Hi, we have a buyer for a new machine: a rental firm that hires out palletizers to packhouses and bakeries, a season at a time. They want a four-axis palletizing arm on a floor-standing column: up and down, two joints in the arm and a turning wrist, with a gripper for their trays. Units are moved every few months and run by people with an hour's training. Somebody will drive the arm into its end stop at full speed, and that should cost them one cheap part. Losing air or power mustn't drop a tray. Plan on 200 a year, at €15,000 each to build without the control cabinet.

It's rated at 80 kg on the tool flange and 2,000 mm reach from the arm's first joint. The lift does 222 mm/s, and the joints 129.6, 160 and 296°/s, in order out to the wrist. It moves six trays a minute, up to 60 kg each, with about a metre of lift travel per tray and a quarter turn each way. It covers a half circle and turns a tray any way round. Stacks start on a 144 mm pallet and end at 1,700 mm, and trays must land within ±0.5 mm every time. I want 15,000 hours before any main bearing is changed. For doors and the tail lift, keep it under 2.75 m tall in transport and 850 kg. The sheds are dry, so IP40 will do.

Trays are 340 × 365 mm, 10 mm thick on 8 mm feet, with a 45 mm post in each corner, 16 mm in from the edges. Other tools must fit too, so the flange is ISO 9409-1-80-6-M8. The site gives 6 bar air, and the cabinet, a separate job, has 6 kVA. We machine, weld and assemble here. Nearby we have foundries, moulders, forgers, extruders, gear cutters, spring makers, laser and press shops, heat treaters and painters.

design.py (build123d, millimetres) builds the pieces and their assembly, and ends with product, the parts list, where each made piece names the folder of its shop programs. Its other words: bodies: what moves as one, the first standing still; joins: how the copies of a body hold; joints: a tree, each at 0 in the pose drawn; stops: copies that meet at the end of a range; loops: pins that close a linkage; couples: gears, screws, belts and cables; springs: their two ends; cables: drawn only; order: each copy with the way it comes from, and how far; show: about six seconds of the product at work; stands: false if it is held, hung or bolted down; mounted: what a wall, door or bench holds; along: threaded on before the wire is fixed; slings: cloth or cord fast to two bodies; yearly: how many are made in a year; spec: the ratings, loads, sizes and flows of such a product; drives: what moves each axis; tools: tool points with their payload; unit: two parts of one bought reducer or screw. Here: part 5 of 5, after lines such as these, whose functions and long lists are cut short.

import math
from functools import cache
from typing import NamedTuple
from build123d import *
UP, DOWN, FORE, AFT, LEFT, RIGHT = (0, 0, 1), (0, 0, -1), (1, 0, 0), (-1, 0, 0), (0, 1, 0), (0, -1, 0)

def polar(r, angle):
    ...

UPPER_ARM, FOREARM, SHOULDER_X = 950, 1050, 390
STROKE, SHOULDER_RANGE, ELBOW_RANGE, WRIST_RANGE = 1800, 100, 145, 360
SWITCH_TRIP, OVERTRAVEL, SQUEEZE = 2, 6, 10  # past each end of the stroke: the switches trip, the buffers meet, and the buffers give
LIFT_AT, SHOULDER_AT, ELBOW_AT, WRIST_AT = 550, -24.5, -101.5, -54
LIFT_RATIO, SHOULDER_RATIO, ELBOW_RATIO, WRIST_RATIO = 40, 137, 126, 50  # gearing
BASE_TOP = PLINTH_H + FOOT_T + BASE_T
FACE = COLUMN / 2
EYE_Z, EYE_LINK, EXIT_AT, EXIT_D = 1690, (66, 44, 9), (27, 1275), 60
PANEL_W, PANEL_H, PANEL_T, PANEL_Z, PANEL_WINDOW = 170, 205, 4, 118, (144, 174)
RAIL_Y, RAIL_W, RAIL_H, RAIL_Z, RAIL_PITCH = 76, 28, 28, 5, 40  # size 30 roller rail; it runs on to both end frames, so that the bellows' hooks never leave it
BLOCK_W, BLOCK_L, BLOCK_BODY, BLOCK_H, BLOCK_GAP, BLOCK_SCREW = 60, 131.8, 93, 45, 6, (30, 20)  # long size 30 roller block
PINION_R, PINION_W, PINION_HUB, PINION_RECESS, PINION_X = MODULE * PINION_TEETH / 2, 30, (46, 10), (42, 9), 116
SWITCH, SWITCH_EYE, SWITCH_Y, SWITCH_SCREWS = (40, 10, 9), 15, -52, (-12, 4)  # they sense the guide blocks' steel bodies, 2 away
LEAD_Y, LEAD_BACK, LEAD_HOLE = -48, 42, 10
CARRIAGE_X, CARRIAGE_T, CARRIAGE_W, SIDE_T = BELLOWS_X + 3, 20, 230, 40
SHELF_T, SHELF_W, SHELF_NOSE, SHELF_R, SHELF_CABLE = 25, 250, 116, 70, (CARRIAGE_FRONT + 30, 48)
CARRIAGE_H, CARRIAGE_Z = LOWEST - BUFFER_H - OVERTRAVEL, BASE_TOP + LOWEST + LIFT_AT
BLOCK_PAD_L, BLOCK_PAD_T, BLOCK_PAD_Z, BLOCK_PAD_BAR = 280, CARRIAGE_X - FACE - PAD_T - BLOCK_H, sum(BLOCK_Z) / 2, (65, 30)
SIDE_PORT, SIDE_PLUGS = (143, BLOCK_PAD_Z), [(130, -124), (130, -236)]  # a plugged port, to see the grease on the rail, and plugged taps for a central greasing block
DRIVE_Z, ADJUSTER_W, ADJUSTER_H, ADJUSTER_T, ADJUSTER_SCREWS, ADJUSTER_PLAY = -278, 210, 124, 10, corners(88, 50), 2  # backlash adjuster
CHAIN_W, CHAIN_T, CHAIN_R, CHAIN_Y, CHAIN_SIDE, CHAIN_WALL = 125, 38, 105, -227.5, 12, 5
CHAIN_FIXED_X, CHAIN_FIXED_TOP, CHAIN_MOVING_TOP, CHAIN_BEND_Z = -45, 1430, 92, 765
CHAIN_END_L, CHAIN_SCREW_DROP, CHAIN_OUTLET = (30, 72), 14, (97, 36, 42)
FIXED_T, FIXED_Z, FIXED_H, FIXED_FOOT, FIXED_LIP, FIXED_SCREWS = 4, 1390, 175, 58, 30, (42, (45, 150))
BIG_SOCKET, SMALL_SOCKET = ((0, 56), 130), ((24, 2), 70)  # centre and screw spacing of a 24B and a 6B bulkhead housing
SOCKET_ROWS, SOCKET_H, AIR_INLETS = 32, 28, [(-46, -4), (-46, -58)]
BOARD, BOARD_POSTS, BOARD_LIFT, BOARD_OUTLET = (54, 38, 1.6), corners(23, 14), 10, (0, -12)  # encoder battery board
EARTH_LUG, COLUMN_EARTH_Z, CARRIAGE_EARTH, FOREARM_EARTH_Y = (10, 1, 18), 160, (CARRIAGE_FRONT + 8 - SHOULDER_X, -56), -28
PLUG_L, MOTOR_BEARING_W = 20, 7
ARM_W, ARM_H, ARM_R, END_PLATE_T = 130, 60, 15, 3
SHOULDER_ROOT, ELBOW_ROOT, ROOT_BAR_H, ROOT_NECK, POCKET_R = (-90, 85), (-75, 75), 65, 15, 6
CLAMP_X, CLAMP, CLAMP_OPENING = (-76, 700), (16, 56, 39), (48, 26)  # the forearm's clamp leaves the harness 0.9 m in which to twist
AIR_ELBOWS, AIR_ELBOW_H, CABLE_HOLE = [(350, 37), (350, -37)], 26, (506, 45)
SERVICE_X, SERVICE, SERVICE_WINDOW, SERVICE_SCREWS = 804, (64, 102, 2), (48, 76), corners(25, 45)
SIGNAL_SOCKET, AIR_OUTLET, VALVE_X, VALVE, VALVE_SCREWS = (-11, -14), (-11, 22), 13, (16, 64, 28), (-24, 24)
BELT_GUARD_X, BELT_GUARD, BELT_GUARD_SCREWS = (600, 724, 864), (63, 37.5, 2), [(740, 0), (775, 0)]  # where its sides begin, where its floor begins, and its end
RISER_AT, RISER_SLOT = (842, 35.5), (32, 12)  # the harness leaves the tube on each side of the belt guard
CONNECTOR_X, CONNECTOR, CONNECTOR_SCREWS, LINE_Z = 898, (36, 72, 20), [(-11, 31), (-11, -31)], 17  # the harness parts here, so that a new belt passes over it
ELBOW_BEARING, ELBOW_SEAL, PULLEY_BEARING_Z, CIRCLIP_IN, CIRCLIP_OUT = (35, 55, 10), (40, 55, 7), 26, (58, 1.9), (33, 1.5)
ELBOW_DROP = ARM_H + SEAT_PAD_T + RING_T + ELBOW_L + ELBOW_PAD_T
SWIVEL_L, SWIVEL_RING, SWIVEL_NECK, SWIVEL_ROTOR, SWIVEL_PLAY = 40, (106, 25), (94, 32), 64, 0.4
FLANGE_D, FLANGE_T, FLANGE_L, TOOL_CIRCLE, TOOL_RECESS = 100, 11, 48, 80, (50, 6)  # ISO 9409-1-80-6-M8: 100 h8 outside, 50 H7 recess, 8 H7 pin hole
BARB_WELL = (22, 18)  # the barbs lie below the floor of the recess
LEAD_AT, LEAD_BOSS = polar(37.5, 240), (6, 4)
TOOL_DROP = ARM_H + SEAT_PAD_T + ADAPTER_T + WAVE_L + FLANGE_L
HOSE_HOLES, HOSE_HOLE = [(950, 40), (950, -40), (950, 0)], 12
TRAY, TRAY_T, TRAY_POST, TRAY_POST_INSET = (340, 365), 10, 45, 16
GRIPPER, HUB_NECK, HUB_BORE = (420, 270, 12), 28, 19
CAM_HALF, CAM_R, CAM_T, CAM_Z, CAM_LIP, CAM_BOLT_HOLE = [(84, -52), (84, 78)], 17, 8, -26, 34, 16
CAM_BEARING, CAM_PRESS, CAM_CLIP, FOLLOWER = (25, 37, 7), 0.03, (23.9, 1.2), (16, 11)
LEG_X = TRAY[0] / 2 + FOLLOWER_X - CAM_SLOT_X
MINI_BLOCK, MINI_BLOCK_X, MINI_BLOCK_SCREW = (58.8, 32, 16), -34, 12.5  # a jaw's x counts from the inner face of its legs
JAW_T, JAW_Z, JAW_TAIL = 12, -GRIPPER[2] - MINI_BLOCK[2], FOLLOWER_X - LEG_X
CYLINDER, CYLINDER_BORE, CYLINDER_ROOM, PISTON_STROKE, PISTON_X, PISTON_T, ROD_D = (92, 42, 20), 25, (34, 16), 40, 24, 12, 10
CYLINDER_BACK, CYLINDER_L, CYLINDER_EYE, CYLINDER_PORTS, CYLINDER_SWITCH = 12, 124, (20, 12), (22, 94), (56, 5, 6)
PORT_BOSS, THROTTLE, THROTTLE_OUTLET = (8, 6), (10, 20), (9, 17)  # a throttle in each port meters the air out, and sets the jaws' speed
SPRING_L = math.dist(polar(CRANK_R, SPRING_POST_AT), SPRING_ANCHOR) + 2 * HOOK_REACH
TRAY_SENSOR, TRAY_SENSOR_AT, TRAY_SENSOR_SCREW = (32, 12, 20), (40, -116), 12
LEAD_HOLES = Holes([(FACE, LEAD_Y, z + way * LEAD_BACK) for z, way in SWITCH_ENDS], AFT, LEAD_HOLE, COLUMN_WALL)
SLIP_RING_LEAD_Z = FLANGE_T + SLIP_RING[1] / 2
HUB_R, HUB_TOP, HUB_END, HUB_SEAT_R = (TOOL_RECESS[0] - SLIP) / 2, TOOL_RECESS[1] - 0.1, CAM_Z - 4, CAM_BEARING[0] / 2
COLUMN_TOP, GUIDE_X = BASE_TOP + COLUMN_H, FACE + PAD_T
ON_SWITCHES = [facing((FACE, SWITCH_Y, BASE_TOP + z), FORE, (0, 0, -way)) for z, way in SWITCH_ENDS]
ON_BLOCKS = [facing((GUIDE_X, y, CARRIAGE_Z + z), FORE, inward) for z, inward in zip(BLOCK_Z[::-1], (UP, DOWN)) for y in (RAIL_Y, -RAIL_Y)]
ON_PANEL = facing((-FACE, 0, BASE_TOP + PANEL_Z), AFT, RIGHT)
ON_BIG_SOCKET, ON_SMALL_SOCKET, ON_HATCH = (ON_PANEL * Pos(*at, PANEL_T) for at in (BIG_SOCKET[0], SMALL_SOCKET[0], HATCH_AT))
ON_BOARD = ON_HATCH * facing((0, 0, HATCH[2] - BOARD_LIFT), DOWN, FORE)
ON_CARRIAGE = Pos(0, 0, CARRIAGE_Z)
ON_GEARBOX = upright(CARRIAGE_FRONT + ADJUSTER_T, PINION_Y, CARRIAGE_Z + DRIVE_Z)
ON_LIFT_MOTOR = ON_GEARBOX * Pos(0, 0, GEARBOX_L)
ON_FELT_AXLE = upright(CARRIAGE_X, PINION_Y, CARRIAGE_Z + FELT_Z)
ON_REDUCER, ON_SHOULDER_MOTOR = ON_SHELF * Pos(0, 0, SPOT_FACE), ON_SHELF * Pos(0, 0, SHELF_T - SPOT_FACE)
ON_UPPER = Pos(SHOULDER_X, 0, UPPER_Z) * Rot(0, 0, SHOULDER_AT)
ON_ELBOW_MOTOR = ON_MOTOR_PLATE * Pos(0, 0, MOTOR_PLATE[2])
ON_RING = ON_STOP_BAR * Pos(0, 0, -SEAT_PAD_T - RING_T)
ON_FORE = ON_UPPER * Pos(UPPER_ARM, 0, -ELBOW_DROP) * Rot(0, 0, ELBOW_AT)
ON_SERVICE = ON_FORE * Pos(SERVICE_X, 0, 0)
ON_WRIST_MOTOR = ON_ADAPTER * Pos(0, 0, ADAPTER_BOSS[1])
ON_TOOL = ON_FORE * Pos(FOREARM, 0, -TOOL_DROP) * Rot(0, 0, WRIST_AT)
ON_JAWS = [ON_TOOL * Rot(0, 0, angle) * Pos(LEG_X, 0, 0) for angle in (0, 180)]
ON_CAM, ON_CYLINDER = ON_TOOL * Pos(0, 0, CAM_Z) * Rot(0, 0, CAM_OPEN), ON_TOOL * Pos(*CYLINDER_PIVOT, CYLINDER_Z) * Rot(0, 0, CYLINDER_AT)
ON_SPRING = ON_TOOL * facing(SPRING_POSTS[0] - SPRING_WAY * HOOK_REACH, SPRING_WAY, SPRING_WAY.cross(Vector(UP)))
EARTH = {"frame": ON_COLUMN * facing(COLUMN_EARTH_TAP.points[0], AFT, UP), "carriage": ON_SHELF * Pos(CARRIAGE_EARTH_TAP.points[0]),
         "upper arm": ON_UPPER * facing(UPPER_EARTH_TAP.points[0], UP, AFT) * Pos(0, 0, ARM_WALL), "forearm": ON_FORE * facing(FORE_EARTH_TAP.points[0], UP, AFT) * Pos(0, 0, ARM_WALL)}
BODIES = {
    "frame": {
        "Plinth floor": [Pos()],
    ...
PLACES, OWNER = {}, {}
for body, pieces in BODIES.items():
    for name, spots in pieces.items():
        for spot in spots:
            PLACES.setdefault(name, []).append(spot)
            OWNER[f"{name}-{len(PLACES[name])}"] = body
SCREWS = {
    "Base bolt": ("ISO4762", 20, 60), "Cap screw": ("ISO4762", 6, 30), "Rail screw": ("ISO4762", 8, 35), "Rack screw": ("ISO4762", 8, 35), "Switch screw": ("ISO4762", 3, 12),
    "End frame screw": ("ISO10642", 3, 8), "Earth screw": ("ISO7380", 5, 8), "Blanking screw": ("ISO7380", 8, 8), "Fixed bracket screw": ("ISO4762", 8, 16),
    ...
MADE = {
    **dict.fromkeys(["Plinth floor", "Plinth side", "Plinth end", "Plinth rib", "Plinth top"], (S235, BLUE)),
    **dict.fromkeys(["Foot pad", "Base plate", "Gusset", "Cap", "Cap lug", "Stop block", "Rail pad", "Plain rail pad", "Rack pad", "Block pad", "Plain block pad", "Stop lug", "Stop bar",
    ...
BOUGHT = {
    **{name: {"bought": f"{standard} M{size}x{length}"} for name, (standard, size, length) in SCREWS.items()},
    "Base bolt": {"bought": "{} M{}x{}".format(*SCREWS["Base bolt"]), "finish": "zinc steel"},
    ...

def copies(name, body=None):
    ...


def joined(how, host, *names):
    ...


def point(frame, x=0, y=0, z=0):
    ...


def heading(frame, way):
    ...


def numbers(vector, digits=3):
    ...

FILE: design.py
# Seams are MAG fillet welds, ground flush on the plinth; the arms' root blocks are welded right through and ground flush, and their bevels are left undrawn
# The pads of column, carriage and arms are milled on their weldment after its stress relief, from one datum; each program is listed with its pad
# The elbow's input shaft is sold k5 under its ball bearing, and is drawn at its bore
JOINS = [
    *joined("weld", "Plinth floor-1", "Plinth side", "Plinth end", "Plinth rib"), *joined("weld", "Plinth top-1", "Plinth side", "Plinth end"),
    *joined("weld", "Base plate-1", "Foot pad", "Column", "Gusset"), *joined("weld", "Column-1", "Gusset", "Rail pad", "Plain rail pad", "Rack pad", "Stop block"), *joined("weld", "Cap-1", "Cap lug"),
    *joined("weld", "Carriage plate-1", "Block pad", "Plain block pad", "Stop lug", "Side plate"), *joined("weld", "Shoulder plate-1", "Carriage plate", "Side plate", "Sight block"),
    *joined("weld", "Side plate-1", "Buffer seat-1"), *joined("weld", "Side plate-2", "Buffer seat-2"),
    *joined("weld", "Upper arm-1", "Shoulder root block", "Ring pad", "Jack block", "Stop bar"), *joined("weld", "Forearm-1", "Elbow root block", "Adapter pad", "Stop pin"),
    *joined("snap", "Column-1", "Column grommet", "Lead grommet"), *joined("snap", "Shoulder plate-1", "Carriage grommet"), *joined("snap", "Tail plate-1", "Tail grommet"),
    *joined("snap", "Upper arm-1", "Arm grommet", "Riser grommet"), *joined("snap", "Pulley lid-1", "Lid grommet"), *joined("snap", "Forearm-1", "Hose grommet"),
    *joined("press", "Plinth top-1", "Anchor cap"), *joined("press", "Column-1", "Rack dowel"), *joined("press", "Battery hatch-1", "Standoff"),
    *joined("press", "Shoulder pad-1", "Shoulder dowel"), *joined("press", "Elbow pad-1", "Elbow dowel"), *joined("press", "Gripper plate-1", "Tool dowel"),
    *joined("press", "Shoulder reducer case-1", "Shoulder seal"), *joined("press", "Elbow ring-1", "Elbow seal"), *joined("press", "Wrist adapter-1", "Wrist seal"),
    *joined("press", "Elbow reducer carrier-1", "Foot seal", "Foot bearing"), *joined("press", "Elbow input shaft-1", "Pulley bearing inner"), *joined("press", "Cam plate-1", "Cam bearing outer"),
    *joined("glue", "Stop pin-1", "Elbow buffer"), *joined("glue", "Tool flange-1", "Slip ring rotor"), *joined("glue", "Cable chain-1", "Fixed chain end", "Moving chain end"),
    *joined("glue", "Lower bellows-1", "End frame-1", "Carriage frame-2"), *joined("glue", "Upper bellows-1", "End frame-2", "Carriage frame-1")]


def hinge(name, on, moves, frame, limit=None, at=0):
    ends = {"range": [-limit - at, limit - at]} if limit else {}
    return {"name": name, "type": "hinge", "on": on, "moves": moves, "at": numbers(frame.position), "axis": numbers(heading(frame, UP)), **ends}


# The lift's range is its stroke and the overtravel; shoulder and elbow meet their buffers just past theirs; the wrist's range is the controller's alone
LIFT_ENDS, JAWS = [-LIFT_AT - OVERTRAVEL, STROKE - LIFT_AT + OVERTRAVEL], ("left jaw", "right jaw")
JOINTS = [
    {"name": "lift", "type": "slide", "on": "frame", "moves": "carriage", "at": [GUIDE_X + RAIL_H / 2, 0, CARRIAGE_Z + BLOCK_PAD_Z], "axis": list(UP), "range": LIFT_ENDS},
    hinge("shoulder", "carriage", "upper arm", ON_UPPER * Pos(0, 0, 50), SHOULDER_RANGE, SHOULDER_AT),
    hinge("elbow", "upper arm", "forearm", ON_FORE * Pos(0, 0, 30), ELBOW_RANGE, ELBOW_AT),
    hinge("wrist", "forearm", "tool", ON_TOOL * Pos(0, 0, 45), WRIST_RANGE, WRIST_AT),
    hinge("cam", "tool", "cam", ON_CAM * Pos(0, 0, CAM_BEARING[2] / 2)),
    hinge("cylinder", "tool", "cylinder", ON_CYLINDER),
    {"name": "gripper", "type": "slide", "on": "cylinder", "moves": "piston", "at": numbers(point(ON_CYLINDER, CYLINDER_PORTS[1])), "axis": numbers(heading(ON_CYLINDER, FORE), 6), "range": [0, PISTON_STROKE]},
    *[{"name": jaw, "type": "slide", "on": "tool", "moves": jaw, "at": numbers(point(side, MINI_BLOCK_X, 0, JAW_Z + 8)), "axis": numbers(heading(side, AFT), 6), "range": [0, round(LEG_X - TRAY[0] / 2, 2)]}
      for jaw, side in zip(JAWS, ON_JAWS)],
    hinge("pinion", "carriage", "pinion", ON_GEARBOX),
    hinge("felt pinion", "carriage", "felt pinion", ON_FELT_AXLE * Pos(0, 0, PINION_X + PINION_W / 2 - CARRIAGE_X)),
    hinge("lift rotor", "carriage", "lift rotor", ON_LIFT_MOTOR),
    hinge("shoulder rotor", "carriage", "shoulder rotor", ON_SHOULDER_MOTOR),
    hinge("elbow input", "upper arm", "elbow input", ON_RING * Pos(0, 0, PULLEY_BEARING_Z + ELBOW_BEARING[2] / 2)),
    hinge("elbow rotor", "upper arm", "elbow rotor", ON_ELBOW_MOTOR),
    hinge("wrist rotor", "forearm", "wrist rotor", ON_WRIST_MOTOR)]


# ---- Harness; soft foam, left undrawn, packs the gaps round the cables in their grommets
def cable(d, finish, corners_):
    """A cable through its corners (body, point), each rounded to 3.3 diameters or to the radius that follows it."""
    points = [Vector(c[1]) for c in corners_]
    ways = [(b - a).normalized() for a, b in zip(points, points[1:])]
    through = [[corners_[0][0], points[0], ways[0]]]
    for k in range(1, len(points) - 1):
        radius = corners_[k][2] if len(corners_[k]) > 2 else 3.3 * d
        reach = radius * math.tan(math.radians(ways[k - 1].get_angle(ways[k]) / 2))
        for spot, way in (points[k] - ways[k - 1] * reach, ways[k - 1]), (points[k] + ways[k] * reach, ways[k]):
            if (spot - through[-1][1]).dot(way) > 1:
                through.append([corners_[k][0], spot, way])
    if (points[-1] - through[-1][1]).dot(ways[-1]) < 1:
        through.pop()
    through.append([corners_[-1][0], points[-1], ways[-1]])
    return {"d": d, "finish": finish, "through": [[body, numbers(p, 1), numbers(way)] for body, p, way in through]}


def via(body, frame, *points):
    return [(body, point(frame, *p)) for p in points]


def into(body, plug, lead):
    return via(body, PLACES[plug][0], (0, 0, PLUG_L + lead), (0, 0, PLUG_L))


def up_to_carriage(start, column, row, lane):
    """From the back of the panel up the column, out at its side and through the chain."""
    first, x, z, y = point(ON_PANEL, *start), EXIT_AT[0] + 12 * column, BASE_TOP + EXIT_AT[1] + 12 * row, CHAIN_Y + lane
    inside, rising, out = 13 * row, CHAIN_FIXED_X + 2 * CHAIN_R, CARRIAGE_Z + CHAIN_OUTLET[2] + 4
    return [*via("frame", Pos(), first, (-30, first.Y, first.Z), (x, inside, first.Z + 160), (x, inside, z), (x, -FACE - 22, z), (CHAIN_FIXED_X, y, FIXED_Z + 105)),
            ("frame", (CHAIN_FIXED_X, y, CHAIN_BEND_Z - CHAIN_R), CHAIN_R), ("carriage", (rising, y, CHAIN_BEND_Z - CHAIN_R), CHAIN_R), ("carriage", (rising, y, out))]


def down_the_shelf(lane, i, j):
    """Across the shoulder plate and down through its hole."""
    x, y, z = SHELF_CABLE[0] + 10.5 * i, 10.5 * j, CARRIAGE_Z + CHAIN_OUTLET[2] + 4
    return via("carriage", Pos(), (x + 12, CHAIN_Y + lane, z), (x, y, z + 6 * j))


def into_upper_arm(i, j, lane=None):
    """A slack loop behind the shoulder, then in at the arm's tail and on through its root block."""
    x, y = SHELF_CABLE[0] + 10.5 * i, 10.5 * j
    across, up = lane or (i, j)
    return [*via("carriage", ON_CARRIAGE, (x, y, -52), (x, y - 72, -82 + 4 * j), (x, y - 72, -200 + 4 * j), (x - 2, y + 72, -194 + 4 * j)),
            *via("upper arm", ON_UPPER, *[(run, 9 * across, 8 * up - ARM_H / 2) for run in (SHOULDER_ROOT[0] - 55, SHOULDER_ROOT[0] + 25, SHOULDER_ROOT[1])])]


def to_connector(side, k):
    """Outside the belt guard, up through a riser and into the connector; the lowest line rises furthest forward."""
    x, y, z = RISER_AT[0] + 8.5 * (1 - k), side * RISER_AT[1], 8 * k - 44
    return via("upper arm", ON_UPPER, (BELT_GUARD_X[0] - 20, y, z), (x, y, z), (x, y, LINE_Z), (CONNECTOR_X - CONNECTOR[0] / 2, side * (22.5 - 9 * k), LINE_Z))


def through_elbow(side, k, angle, y, z=-36, off_centre=6.6):
    """From the connector down the hollow shaft, through the forearm's root block and on, free to twist, to its clamp."""
    dx, dy = polar(off_centre, angle)
    return [*via("upper arm", ON_UPPER, (CONNECTOR_X + CONNECTOR[0] / 2, side * (22.5 - 9 * k), LINE_Z), (UPPER_ARM + dx, dy, LINE_Z)),
            ("forearm", point(ON_UPPER, UPPER_ARM + dx, dy, z - ELBOW_DROP)),
            *via("forearm", ON_FORE, (ELBOW_ROOT[1], 0.24 * y, z), (CLAMP_X[1] - 20, 0.42 * y, z), (CLAMP_X[1] + 25, 0.42 * y, z))]


def to_wrist(plug, k, angle, y):
    return through_elbow(-1, k, angle, y) + via("forearm", ON_FORE, (SERVICE_X - 20, y, -40), (SERVICE_X + 60, y, -40)) + into("forearm", plug, 65)


def to_service_plate(side, k, angle, spot):
    return through_elbow(side, k, angle, spot[1], -38) + via("forearm", ON_SERVICE, (*spot, -42), (*spot, -10))


def air_to_arm(k, lane, i, j):
    x, y = AIR_ELBOWS[k]
    return [*up_to_carriage((*AIR_INLETS[k], -9), 1.5 - k, -1, lane), *down_the_shelf(lane, i, j), *into_upper_arm(i, j), *via("upper arm", ON_UPPER, (x - 90, y, -44), (x, y, -44), (x, y, -16))]


def air_over_arm(k):
    start, y = AIR_ELBOWS[k]
    hole, near = CABLE_HOLE[0] + 12, math.copysign(9, y)
    return [*via("upper arm", ON_UPPER, (start + 20, y, AIR_ELBOW_H), (hole - 45, y, AIR_ELBOW_H), (hole, near, AIR_ELBOW_H), (hole, near, 8 * k - 44)), *to_connector(1, k)]


def to_swivel(k):
    x, y = HOSE_HOLES[k]
    inlet = PLACES["Swivel inlet"][k]
    return [*via("forearm", ON_FORE, (SERVICE_X + VALVE_X + VALVE[0] / 2, y / 4, -20), (x - 60, y, -20), (x, y, -20), (x, y, -80)), *via("forearm", inlet, (0, 0, 40), (0, 0, 14))]


def to_cylinder(k):
    """From a barb down through the hub, to the throttle of the port that shuts or opens the jaws."""
    throttles, height, reach = PLACES["Air throttle"], THROTTLE[1], THROTTLE_OUTLET[1]
    past = via("cylinder", throttles[1], (0, 0, height + 6)) * (k == 0)
    return [*via("tool", PLACES["Hose barb"][k], (0, 0, 10), (0, 0, BARB_WELL[1] - HUB_END + 14)), *past, *via("cylinder", throttles[k], (reach + 6, 0, height / 2), (reach, 0, height / 2))]


def to_slip_ring():
    x, y = HOSE_HOLES[2]
    z = SLIP_RING_LEAD_Z - TOOL_DROP
    return [*via("forearm", ON_SERVICE, (*SIGNAL_SOCKET, -10), (*SIGNAL_SOCKET, -34), (50, y, -34)), *via("forearm", ON_FORE, (x, y, -34), (x, y, z), (FOREARM - SWIVEL_RING[0] / 2, y, z))]


def to_tray_sensor():
    """From the rotor's boss down through flange and plate, and along the channel."""
    (x, y), (start, first), z = TRAY_SENSOR_AT, LEAD_AT, 2 - GRIPPER[2]
    return via("tool", ON_TOOL, (start, first, FLANGE_T - LEAD_BOSS[1]), (start, first, z), (start, y + 18, z), (start, y, -22), (x - TRAY_SENSOR[0] / 2, y, -22))


def to_cylinder_switch():
    (x, y), end = TRAY_SENSOR_AT, (PISTON_X + (PISTON_T + PISTON_STROKE + CYLINDER_SWITCH[0]) / 2, -(CYLINDER[1] + CYLINDER_SWITCH[1]) / 2)
    return [*via("tool", ON_TOOL, (x - TRAY_SENSOR[0] / 2, y, -27), (x - 36, y, -29)), *via("cylinder", ON_CYLINDER, (end[0] + 22, end[1], 0), (*end, 0))]


def from_switch(k, pin):
    z = BASE_TOP + LEAD_HOLES.points[k][2]
    end = point(ON_SMALL_SOCKET, pin, -12, -16)
    down = [(60, 60, z - 200), (60, 60, end.Z + 90)] * k
    return via("frame", Pos(), point(ON_SWITCHES[k], -SWITCH[0] / 2, 0, SWITCH[2] / 2), (FACE + 13, LEAD_Y, z), (30, LEAD_Y, z), *down, (-40, end.Y, end.Z), end)


def from_lug(link):
    return via(link, EARTH[link], (EARTH_LUG[2], 0, 3), (EARTH_LUG[2] + 16, 0, 3))


def power_pin(k):
    return BIG_SOCKET[0][0] - 39 + 26 * k, BIG_SOCKET[0][1], PANEL_T - 16


def signal_pin(k):
    return SMALL_SOCKET[0][0] - 16 + 8 * k, SMALL_SOCKET[0][1] + 6, PANEL_T - 16


def to_lift(plug, j, y):
    x = SHELF_CABLE[0] - 10.5
    return [*via("carriage", ON_CARRIAGE, (x, 10.5 * j, -60), (x + 14, y, -130), (x + 28, y, DRIVE_Z - 116)), *into("carriage", plug, 40)]


# Supply rails, all from the cabinet, which is left out (400 V, three phases, 6 kVA, a fuse for each rail). Its two-channel stop circuit brakes the axes along their path
# on the drives (stop category 1), then cuts the drives and drops the brakes; the drives hold each axis to a speed from which it stops before the end of its range,
# and those of shoulder and elbow cut out at the jump in current when an arm strikes its buffer:
#   lift motor: drive 1, 400 V, 4.7 A rated, 14 A peak; brake 24 V 0.9 A from its brake output; 24B socket, cable 1 (4 x 1.5 + 2 x 0.5 mm2)
#   shoulder motor: drive 2, 400 V, 4.7 A rated, 14 A peak; brake 24 V 0.9 A; 24B socket, cable 2 (4 x 1.5 + 2 x 0.5 mm2)
#   elbow motor: drive 3, 230 V, 4.8 A rated, 14 A peak; brake 24 V 0.5 A; 24B socket, cable 3 (4 x 0.75 + 2 x 0.3 mm2)
#   wrist motor: drive 4, 230 V, 2.8 A rated, 8.4 A peak; 24B socket, cable 4 (4 x 0.5 mm2) and the elbow connector; the four motors take 18 of the 24 poles
#   four encoders: 5 V 0.15 A each from their drives, and 3.6 V 60 uA each from the battery board when these are off; each reads its motor's PTC and reports it
#     on its data pair; 6B socket, cables 5 to 8 (5 poles each with the screen) and the board's lead (2 poles)
#   gripper valve, tool socket, jaws-open, jaws-locked and tray-present signals: 24 V 1 A and the inputs of the I/O board; 6B socket, cable 9 (9 poles), elbow connector, slip ring
#   two limit switches: 24 V 10 mA, to the safety inputs; 6B socket, their own leads (2 poles); the 6B socket uses 33 of its 50 poles
#   air, 6 bar: one hose to the valve, one to the spare outlet
#   earth: a core in each motor cable to the motor's case, and 2.5 mm2 from the 24B socket to the lugs of column, carriage, upper arm and forearm, the last five cables
RUBBER, HOSE, EARTH_WIRE = "black rubber", "white plastic", "#7fae2a plastic"
CABLES = [
    cable(10, RUBBER, up_to_carriage(power_pin(0), -1.5, 1, -43) + down_the_shelf(-43, -1, 1) + to_lift("Lift power plug", 1, 52)),
    cable(10, RUBBER, up_to_carriage(power_pin(1), -0.5, 1, -32.5) + via("carriage", ON_CARRIAGE, (SHELF_CABLE[0] + 14, CHAIN_Y - 32.5, 48), (SHELF_CABLE[0] + 6, -90, 72)) + into("carriage", "Shoulder power plug", 42)),
    cable(8, RUBBER, up_to_carriage(power_pin(2), 0.5, 1, -23) + down_the_shelf(-23, 0, 1) + into_upper_arm(0, 1)
          + via("upper arm", ON_UPPER, (CABLE_HOLE[0] - 8, -9, -40), (CABLE_HOLE[0] - 8, -9, 58)) + into("upper arm", "Elbow power plug", 8)[1:]),
    cable(7, RUBBER, up_to_carriage(power_pin(3), 1.5, 1, -14) + down_the_shelf(-14, 1, 1) + into_upper_arm(1, 1) + to_connector(-1, 0)),
    cable(6, RUBBER, up_to_carriage(signal_pin(0), -1.5, 0, -2) + down_the_shelf(-2, -1, 0) + to_lift("Lift encoder plug", 0, 62)),
    cable(6, RUBBER, up_to_carriage(signal_pin(1), -0.5, 0, 5) + via("carriage", ON_CARRIAGE, (SHELF_CABLE[0] + 30, CHAIN_Y + 5, 48), (268, -45, 70)) + into("carriage", "Shoulder encoder plug", 36)),
    cable(6, RUBBER, up_to_carriage(signal_pin(2), 0.5, 0, 12) + down_the_shelf(12, 0, 0) + into_upper_arm(0, 0)
          + via("upper arm", ON_UPPER, (CABLE_HOLE[0] - 8, 9, -40), (CABLE_HOLE[0] - 8, 9, 58)) + into("upper arm", "Elbow encoder plug", 8)[1:]),
    cable(6, RUBBER, up_to_carriage(signal_pin(3), 1.5, 0, 19) + down_the_shelf(19, 1, 0) + into_upper_arm(1, 0) + to_connector(-1, 1)),
    cable(6, RUBBER, up_to_carriage(signal_pin(4), -0.5, -1, 26) + down_the_shelf(26, -1, -1) + into_upper_arm(-1, -1) + to_connector(-1, 2)),
    cable(7, RUBBER, to_wrist("Wrist power plug", 0, 250, -42)),
    cable(6, RUBBER, to_wrist("Wrist encoder plug", 1, 322, 42)),
    cable(6, RUBBER, to_service_plate(-1, 2, 180, SIGNAL_SOCKET)),
    cable(3, RUBBER, via("forearm", ON_SERVICE, (*SIGNAL_SOCKET, -10), (*SIGNAL_SOCKET, -22), (VALVE_X - VALVE[0] / 2, SIGNAL_SOCKET[1], -22))),
    cable(6, HOSE, air_to_arm(0, 33, 1, -1)),
    cable(6, HOSE, air_to_arm(1, 40, 0, -1)),
    *[cable(6, HOSE, air_over_arm(k)) for k in (0, 1)],
    cable(6, HOSE, through_elbow(1, 0, 36, 4) + via("forearm", ON_SERVICE, (-40, 4, -20), (VALVE_X - VALVE[0] / 2, 4, -20))),
    cable(6, HOSE, to_service_plate(1, 1, 108, AIR_OUTLET)),
    *[cable(6, RUBBER, to_swivel(k)) for k in (0, 1)],
    *[cable(4, HOSE, to_cylinder(k)) for k in (0, 1)],
    *[cable(3, RUBBER, lead()) for lead in (to_slip_ring, to_tray_sensor, to_cylinder_switch)],
    *[cable(3, RUBBER, from_switch(k, pin)) for k, pin in ((0, 14), (1, 6))],
    cable(4, RUBBER, via("frame", ON_BOARD, (*BOARD_OUTLET, BOARD[2]), (*BOARD_OUTLET, 40)) + via("frame", ON_SMALL_SOCKET, (-8, -10, -45), (-8, -10, -16))),
    cable(3.5, EARTH_WIRE, via("frame", ON_PANEL, power_pin(3.5), (*power_pin(3.5)[:2], -60)) + via("frame", EARTH["frame"], (55, 0, 30)) + from_lug("frame")[::-1]),
    cable(3.5, EARTH_WIRE, from_lug("frame") + up_to_carriage(power_pin(0), -1.5, -1, 46)[2:] + down_the_shelf(46, 0.5, -0.5)[:1] + from_lug("carriage")[::-1]),
    cable(3.5, EARTH_WIRE, from_lug("carriage") + down_the_shelf(46, 1.75, -0.25)[1:] + into_upper_arm(1.75, -0.25, (-1, 0)) + from_lug("upper arm")[::-1]),
    cable(3.5, EARTH_WIRE, from_lug("upper arm") + via("upper arm", ON_UPPER, (CABLE_HOLE[0] - 56, 26, -46), (CABLE_HOLE[0] - 20, 44, -30)) + to_connector(1, 2)),
    cable(3.5, EARTH_WIRE, through_elbow(1, 2, 0, FOREARM_EARTH_Y, -40, 0) + from_lug("forearm")[::-1])]


# ---- Order of assembly
def put(names, way=None, travel=120, frame=Pos()):
    """One step; a name without a number stands for all its copies."""
    listed = [c for name in names.split(", ") for c in (copies(name) if name in PLACES else [name])]
    return [{"put": listed, **({"from": numbers(heading(frame, way), 5), "travel": travel} if way else {})}]


def fit(*names, body=None, way=UP, only=None):
    """Steps that bring copies in along their own axes."""
    steps = []
    for name in names:
        ways = {}
        for c in only or copies(name, body):
            ways.setdefault(tuple(numbers(heading(PLACES[name][int(c.rpartition("-")[2]) - 1], way), 5)), []).append(c)
        steps += [{"put": listed, "from": list(direction), "travel": SCREWS.get(name, (0, 0, 40))[2] + 20} for direction, listed in ways.items()]
    return steps


def along(names, frame, *moves):
    return [{**put(names)[0], "path": [numbers(heading(frame, move)) for move in moves]}]


def group(name, *steps):
    return [{"group": name, "steps": [step for some in steps for step in some]}]


def laid_in(name, how):
    return [{**put(name)[0], "in_place": how}]


def servo_step(name):
    return put(", ".join(f"{name} {part}" for part in ("stator", "rotor", "motor bearing", "encoder", "brake") if f"{name} {part}" in PLACES))


ORDER = sum([
    put("Plinth floor"), put("Plinth rib", UP), put("Plinth side", UP, 150), put("Plinth end", UP, 150), put("Plinth top", UP),
    group("column weldment", put("Base plate"), put("Foot pad", DOWN), put("Column", UP), put("Rail pad, Plain rail pad, Rack pad", FORE), put("Gusset", UP), put("Stop block", FORE)),
    put("@column weldment", UP), fit("Base washer", "Base bolt", "Anchor cap", "Eye bolt", "Blanking screw"), fit("Earth lug", "Earth screw", body="frame"),
    fit("Rail", "Rail screw"), fit("Rack", "Rack screw", "Rack dowel", "Limit switch", "Switch screw", "Lead grommet"),
    *[group(f"guide block {k + 1}", put(f"Guide block-{k + 1}"), fit("Grease elbow", only=[f"Grease elbow-{k + 1}"]))
      + put(f"@guide block {k + 1}", UP, round(COLUMN_TOP + BLOCK_L - block.position.Z)) for k, block in enumerate(ON_BLOCKS)],
    group("cap", put("Cap"), put("Cap lug", DOWN)), put("@cap", UP), fit("Cap screw"), put("End frame", FORE), fit("End frame screw", "Lift buffer"),
    group("carriage weldment", put("Carriage plate"), put("Block pad, Plain block pad", AFT), put("Stop lug", AFT), put("Shoulder plate", UP), put("Side plate-1", RIGHT), put("Side plate-2", LEFT),
          put("Buffer seat", FORE), put("Sight block", UP), fit("Carriage frame"), put("Felt axle, Felt pinion", AFT),
          fit("Carriage frame screw", "Shoulder buffer", "Grease nipple", "Port plug"), fit("Grease plug", only=copies("Grease plug")[:2 * len(SIDE_PLUGS)])),
    put("@carriage weldment", FORE, 200), fit("Block screw", "Block nipple", "Carriage grommet"), fit("Earth lug", "Earth screw", body="carriage"),
    group("shoulder reducer", put("Shoulder reducer case, Shoulder reducer carrier, Shoulder main bearing"), put("Shoulder O ring, Shoulder seal", UP),
          fit("Reducer nipple", body="carriage"), fit("Grease plug", only=copies("Grease plug", "carriage")[-1:])),
    along("@shoulder reducer", Pos(), (0, 0, -10), (300, 0, 0)), fit("Shoulder case screw"),
    group("shoulder motor", servo_step("Shoulder"), put("Motor key-2", FORE), put("Shoulder input gear", DOWN), fit("Input gear screw", "Shoulder power plug", "Shoulder encoder plug")),
    put("@shoulder motor", UP), fit("Shoulder motor screw"),
    group("elbow motor", servo_step("Elbow"), put("Elbow motor key", FORE, 60, ON_UPPER), put("Motor pulley", DOWN), fit("Pulley set screw", "Elbow power plug", "Elbow encoder plug")),
    group("elbow reducer", put("Elbow reducer case, Elbow reducer carrier, Elbow main bearing"), put("Foot seal", UP), put("Foot bearing", UP), put("Elbow O ring", UP), put("Guard O ring", DOWN)),
    group("elbow unit", put("Elbow ring"), put("Bore circlip-1", UP), put("Elbow seal", DOWN), fit("Reducer nipple", "Grease plug", body="upper arm"), put("Elbow input shaft", DOWN),
          put("Pulley bearing outer, Pulley bearing inner", UP), put("Bore circlip-2", UP), put("Pulley spacer", UP), put("Pulley key", FORE, 60, ON_UPPER), put("@elbow reducer", DOWN), fit("Elbow case screw")),
    group("shoulder pad", put("Shoulder pad"), put("Shoulder dowel", UP)),
    group("pulley lid", put("Pulley lid"), fit("Lid grommet")),
    group("upper arm", put("Upper arm"), put("Shoulder root block", AFT, 60, ON_UPPER), put("Ring pad", DOWN), put("Jack block", UP), put("Stop bar", DOWN), put("Belt guard", FORE, 500, ON_UPPER), fit("Belt guard screw"),
          put("@elbow unit", DOWN), fit("Elbow ring screw", "Elbow stop buffer"), put("Driven pulley", UP), put("Shaft circlip", UP),
          put("Motor plate", UP), put("@elbow motor", UP), fit("Elbow motor screw"), laid_in("Belt", "threaded"), fit("Slot washer", body="upper arm"), fit("Motor plate screw", "Belt nut", "Belt screw"),
          put("@pulley lid", UP), fit("Lid screw", "Elbow connector", "Connector screw", "Riser grommet", "Access cover", "Access screw"),
          along("Earth lug-3", ON_UPPER, (8, 0, 0), (0, 0, 80)), fit("Earth screw", body="upper arm"),
          put("Harness clamp-1", AFT, 60, ON_UPPER), fit("Clamp screw", body="upper arm"), fit("Air elbow", "Tail plate", "Tail grommet", "Arm grommet"), fit("End plate", "End plate screw"),
          put("@shoulder pad", UP)),
    along("@upper arm", ON_UPPER, (0, 0, -12), (400, 0, 0)), fit("Shoulder bolt"), fit("Plug screw", body="upper arm"),

    group("lift gearbox", put("Gearbox housing, Gearbox bearing, Gearbox output, Gearbox input"), put("Adjusting plate", AFT), fit("Gearbox screw"), fit("Pinion key", way=FORE), put("Pinion", AFT),
          fit("End washer", "Pinion screw")),
    put("@lift gearbox", FORE, 500), fit("Slot washer", body="carriage"), fit("Adjusting plate screw", "Jack nut", "Jack screw"),
    group("lift motor", servo_step("Lift"), put("Motor key-1", UP), fit("Lift power plug", "Lift encoder plug")),
    put("@lift motor", FORE, 300), fit("Lift motor screw"),
    group("wrist adapter", put("Wrist adapter"), put("Wrist seal", UP), fit("Reducer nipple", "Grease plug", body="forearm")),
    group("wrist motor", servo_step("Wrist")),
    group("wrist reducer", put("Wrist reducer case, Flexspline, Crossed roller bearing"), put("Wrist O ring", UP)),
    group("swivel housing", put("Swivel housing"), put("Swivel O ring", DOWN), fit("Swivel inlet")),
    group("tool flange", put("Tool flange"), put("Slip ring rotor, Slip ring stator", UP), fit("Hose barb")),
    group("service plate", put("Service plate"), put("Gripper valve", DOWN), fit("Valve screw", "Tool signal socket"), fit("Air bulkhead", "Bulkhead nut", body="forearm")),
    group("elbow pad", put("Elbow pad"), put("Elbow dowel", UP), put("Guard tube", UP)),
    group("forearm", put("Forearm"), put("Elbow root block", AFT, 60, ON_FORE), put("Adapter pad", DOWN), put("Stop pin", UP), put("@wrist adapter", DOWN), fit("Adapter screw"),
          put("@wrist motor", UP), fit("Wrist motor screw"), along("Wrist motor key", ON_FORE, (4, 0, 0), (0, 0, -60)), put("Wave generator", DOWN), fit("Generator screw"),
          put("@wrist reducer", DOWN), put("@swivel housing", DOWN), fit("Swivel screw"), along("Wrist power plug, Wrist encoder plug", ON_FORE, (-8, 0, 0), (0, 0, 80)),
          put("@tool flange", DOWN), fit("Flange screw", "Elbow buffer", "Hose grommet"), along("Harness clamp-2", ON_FORE, (SERVICE_X - CLAMP_X[1], 0, 0), (0, 0, 80)),
          fit("Clamp screw", "Plug screw", "Earth lug", "Earth screw", body="forearm"), put("@elbow pad", UP, 160)),
    put("@forearm", DOWN, 200), fit("Elbow bolt"),
    fit("Column grommet"), put("Fixed bracket", RIGHT), fit("Fixed bracket screw", "Entry frame", "Entry frame screw", "Spare gland"), fit("Bulkhead nut", only=["Bulkhead nut-3"]),
    put("Moving bracket", UP), fit("Moving bracket screw"), put("Fixed chain end", FORE, 60), put("Moving chain end", AFT, 60), fit("Chain screw"), put("Cable chain", DOWN, 200),
    group("hatch", put("Battery hatch"), fit("Standoff", way=DOWN), fit("Battery board", "Board screw")),
    group("panel", put("Connector panel"), fit("Power socket", "Signal socket", "Socket screw"), fit("Air bulkhead", body="frame"), fit("Bulkhead nut", only=["Bulkhead nut-1", "Bulkhead nut-2"])),
    put("@panel", AFT), fit("Panel screw"), put("@hatch", AFT), fit("Hatch screw"),
    put("@service plate", UP), fit("Service plate screw", "Wrist cover", "Wrist cover screw", "Elbow cover", "Elbow cover screw", "Oval cover", "Oval cover screw"),
    laid_in("Lower bellows", "opened"), laid_in("Upper bellows", "opened"),
    group("cam", put("Cam plate"), put("Cam bearing outer, Cam bearing inner", DOWN)),
    group("gripper", put("Gripper plate"), put("Tool dowel", UP), fit("Jaw rail", "Jaw rail screw", "Tray sensor", "Tray sensor screw"), fit("Jaw block", way=FORE),
          put("Centring ring", UP), put("@cam", DOWN), put("Cam circlip", DOWN)),
    group("cylinder", put("Cylinder, Piston, Cylinder switch"), fit("Air throttle")),
    put("@gripper", DOWN), fit("Gripper bolt", "Pivot post", "Crank post", "Anchor post", "Spring post"), put("@cylinder", DOWN), put("Lock spring", DOWN), fit("Post washer", "Pivot post screw", "Crank post screw"),
    *[group(jaw, put(f"Jaw-{k + 1}"), fit("Cam follower", body=jaw), fit("Leg", body=jaw, way=FORE), fit("Leg screw", "Tray pin", "Tray pin screw", body=jaw)) + put(f"@{jaw}", DOWN) for k, jaw in enumerate(JAWS)],
    fit("Jaw screw")], [])

product = {
    "name": "Four-axis column palletizing robot, 80 kg, 2,000 mm reach",
    "yearly": 200,
    "pieces": {**{name: {"folder": name.lower().replace(" ", "_"), "material": material, "finish": finish} for name, (material, finish) in MADE.items()}, **BOUGHT},
    "bodies": {body: [c for c in OWNER if OWNER[c] == body] for body in BODIES},
    "joins": JOINS,
    "joints": JOINTS,
    "stops": [{"joint": "lift", "at": LIFT_ENDS[0], "between": ["Carriage plate-1", "Lift buffer-1"]},
              {"joint": "lift", "at": LIFT_ENDS[1], "between": ["Stop lug-1", "Lift buffer-3"]},
              *[{"joint": "gripper", "at": end, "between": ["Piston-1", "Cylinder-1"]} for end in (0, PISTON_STROKE)]],
    "loops": [{"between": ["piston", "cam"], "at": numbers(point(ON_CYLINDER, CYLINDER_L)), "axis": list(UP)},
              *[{"between": ["cam", jaw], "type": "slot", "at": numbers(point(side, JAW_TAIL, 0, CAM_Z + CAM_T / 2)), "axis": list(UP), "along": numbers(heading(ON_CAM, LEFT), 6)} for jaw, side in zip(JAWS, ON_JAWS)]],
    "springs": [{"copy": "Lock spring-1", "from": ["tool", numbers(ON_SPRING.position)], "to": ["cam", numbers(point(ON_SPRING, z=SPRING_L))]}],
    "couples": [{"follows": "pinion", "drive": "lift", "ratio": -math.degrees(1 / PINION_R), "between": ["Pinion-1", "Rack-1"]},
                {"follows": "felt pinion", "drive": "lift", "ratio": -math.degrees(1 / PINION_R), "between": ["Felt pinion-1", "Rack-1"]},
                {"follows": "lift rotor", "drive": "pinion", "ratio": LIFT_RATIO, "between": ["Gearbox input-1", "Gearbox output-1"], "unit": True},
                {"follows": "shoulder rotor", "drive": "shoulder", "ratio": SHOULDER_RATIO, "between": ["Shoulder input gear-1", "Shoulder reducer carrier-1"], "unit": True},
                {"follows": "elbow input", "drive": "elbow", "ratio": ELBOW_RATIO, "between": ["Elbow input shaft-1", "Elbow reducer carrier-1"], "unit": True},
                {"follows": "elbow rotor", "drive": "elbow input", "between": ["Motor pulley-1", "Driven pulley-1"], "belt": "Belt-1"},
                {"follows": "wrist rotor", "drive": "wrist", "ratio": -WRIST_RATIO, "between": ["Wave generator-1", "Flexspline-1"], "unit": True}],
    # Motor torque x ratio x efficiency (0.94 lift, 0.85 shoulder, 0.78 elbow); the elbow gives its rated torque up to 103 deg/s, and its rated power above
    # The lift's peak and the wrist's ratings are those of their reducers; the piston pulls and pushes at 6 bar
    "drives": [{"joint": "lift", "by": ["Lift stator-1", "Lift rotor-1"], "rated": 6000, "peak": 12000, "speed": 222, "brake": True},
               {"joint": "shoulder", "by": ["Shoulder stator-1", "Shoulder rotor-1"], "rated": 555, "peak": 1660, "speed": 129.6, "brake": True},
               {"joint": "elbow", "by": ["Elbow stator-1", "Elbow rotor-1"], "rated": 326, "peak": 980, "speed": 160, "brake": True},
               {"joint": "wrist", "by": ["Wrist stator-1", "Wrist rotor-1"], "rated": 39, "peak": 98, "speed": 296},
               {"joint": "gripper", "by": ["Cylinder-1", "Piston-1"], "rated": 247, "peak": 294, "speed": 200}],
    "tools": [{"on": "Tool flange-1", "at": numbers(ON_TOOL.position), "payload_kg": 80}],
    "slings": [[name, "frame", "carriage"] for name in ("Lower bellows-1", "Upper bellows-1", "Cable chain-1")],
    "cables": CABLES,
    "order": ORDER,
    "show": [{"move": {"lift": -90}, "seconds": 0.6},
             {"move": {"gripper": PISTON_STROKE}, "seconds": 0.3},
             {"move": {"lift": 200}, "seconds": 1.4},
             {"move": {"lift": 480, "shoulder": 102, "elbow": 35, "wrist": -47}, "seconds": 1.5},
             {"move": {"lift": 400}, "seconds": 0.5},
             {"move": {"gripper": 0}, "seconds": 0.3},
             {"move": {"lift": 500}, "seconds": 0.5},
             {"move": {"lift": 0, "shoulder": 0, "elbow": 0, "wrist": 0}, "seconds": 2.3}],
    # Four floor anchors hold the plinth, and the robot works inside a fence with an interlocked gate
    "stands": False,
    "mounted": ["Plinth floor-1"],
    "spec": {"grams": 769500, "ip": 40, "mates": [["Tool flange-1", "PCD 80"]],
             "flows": [{"of": "air", "bar": 6, "in": numbers(point(PLACES["Swivel inlet"][k], z=12)), "out": numbers(point(PLACES["Hose barb"][k], z=8)), "bore": 2} for k in (0, 1)],
             "loads": [{"on": "Tool flange-1", "newtons": 785, "way": list(DOWN), "at": numbers(ON_TOOL.position)}]},
}
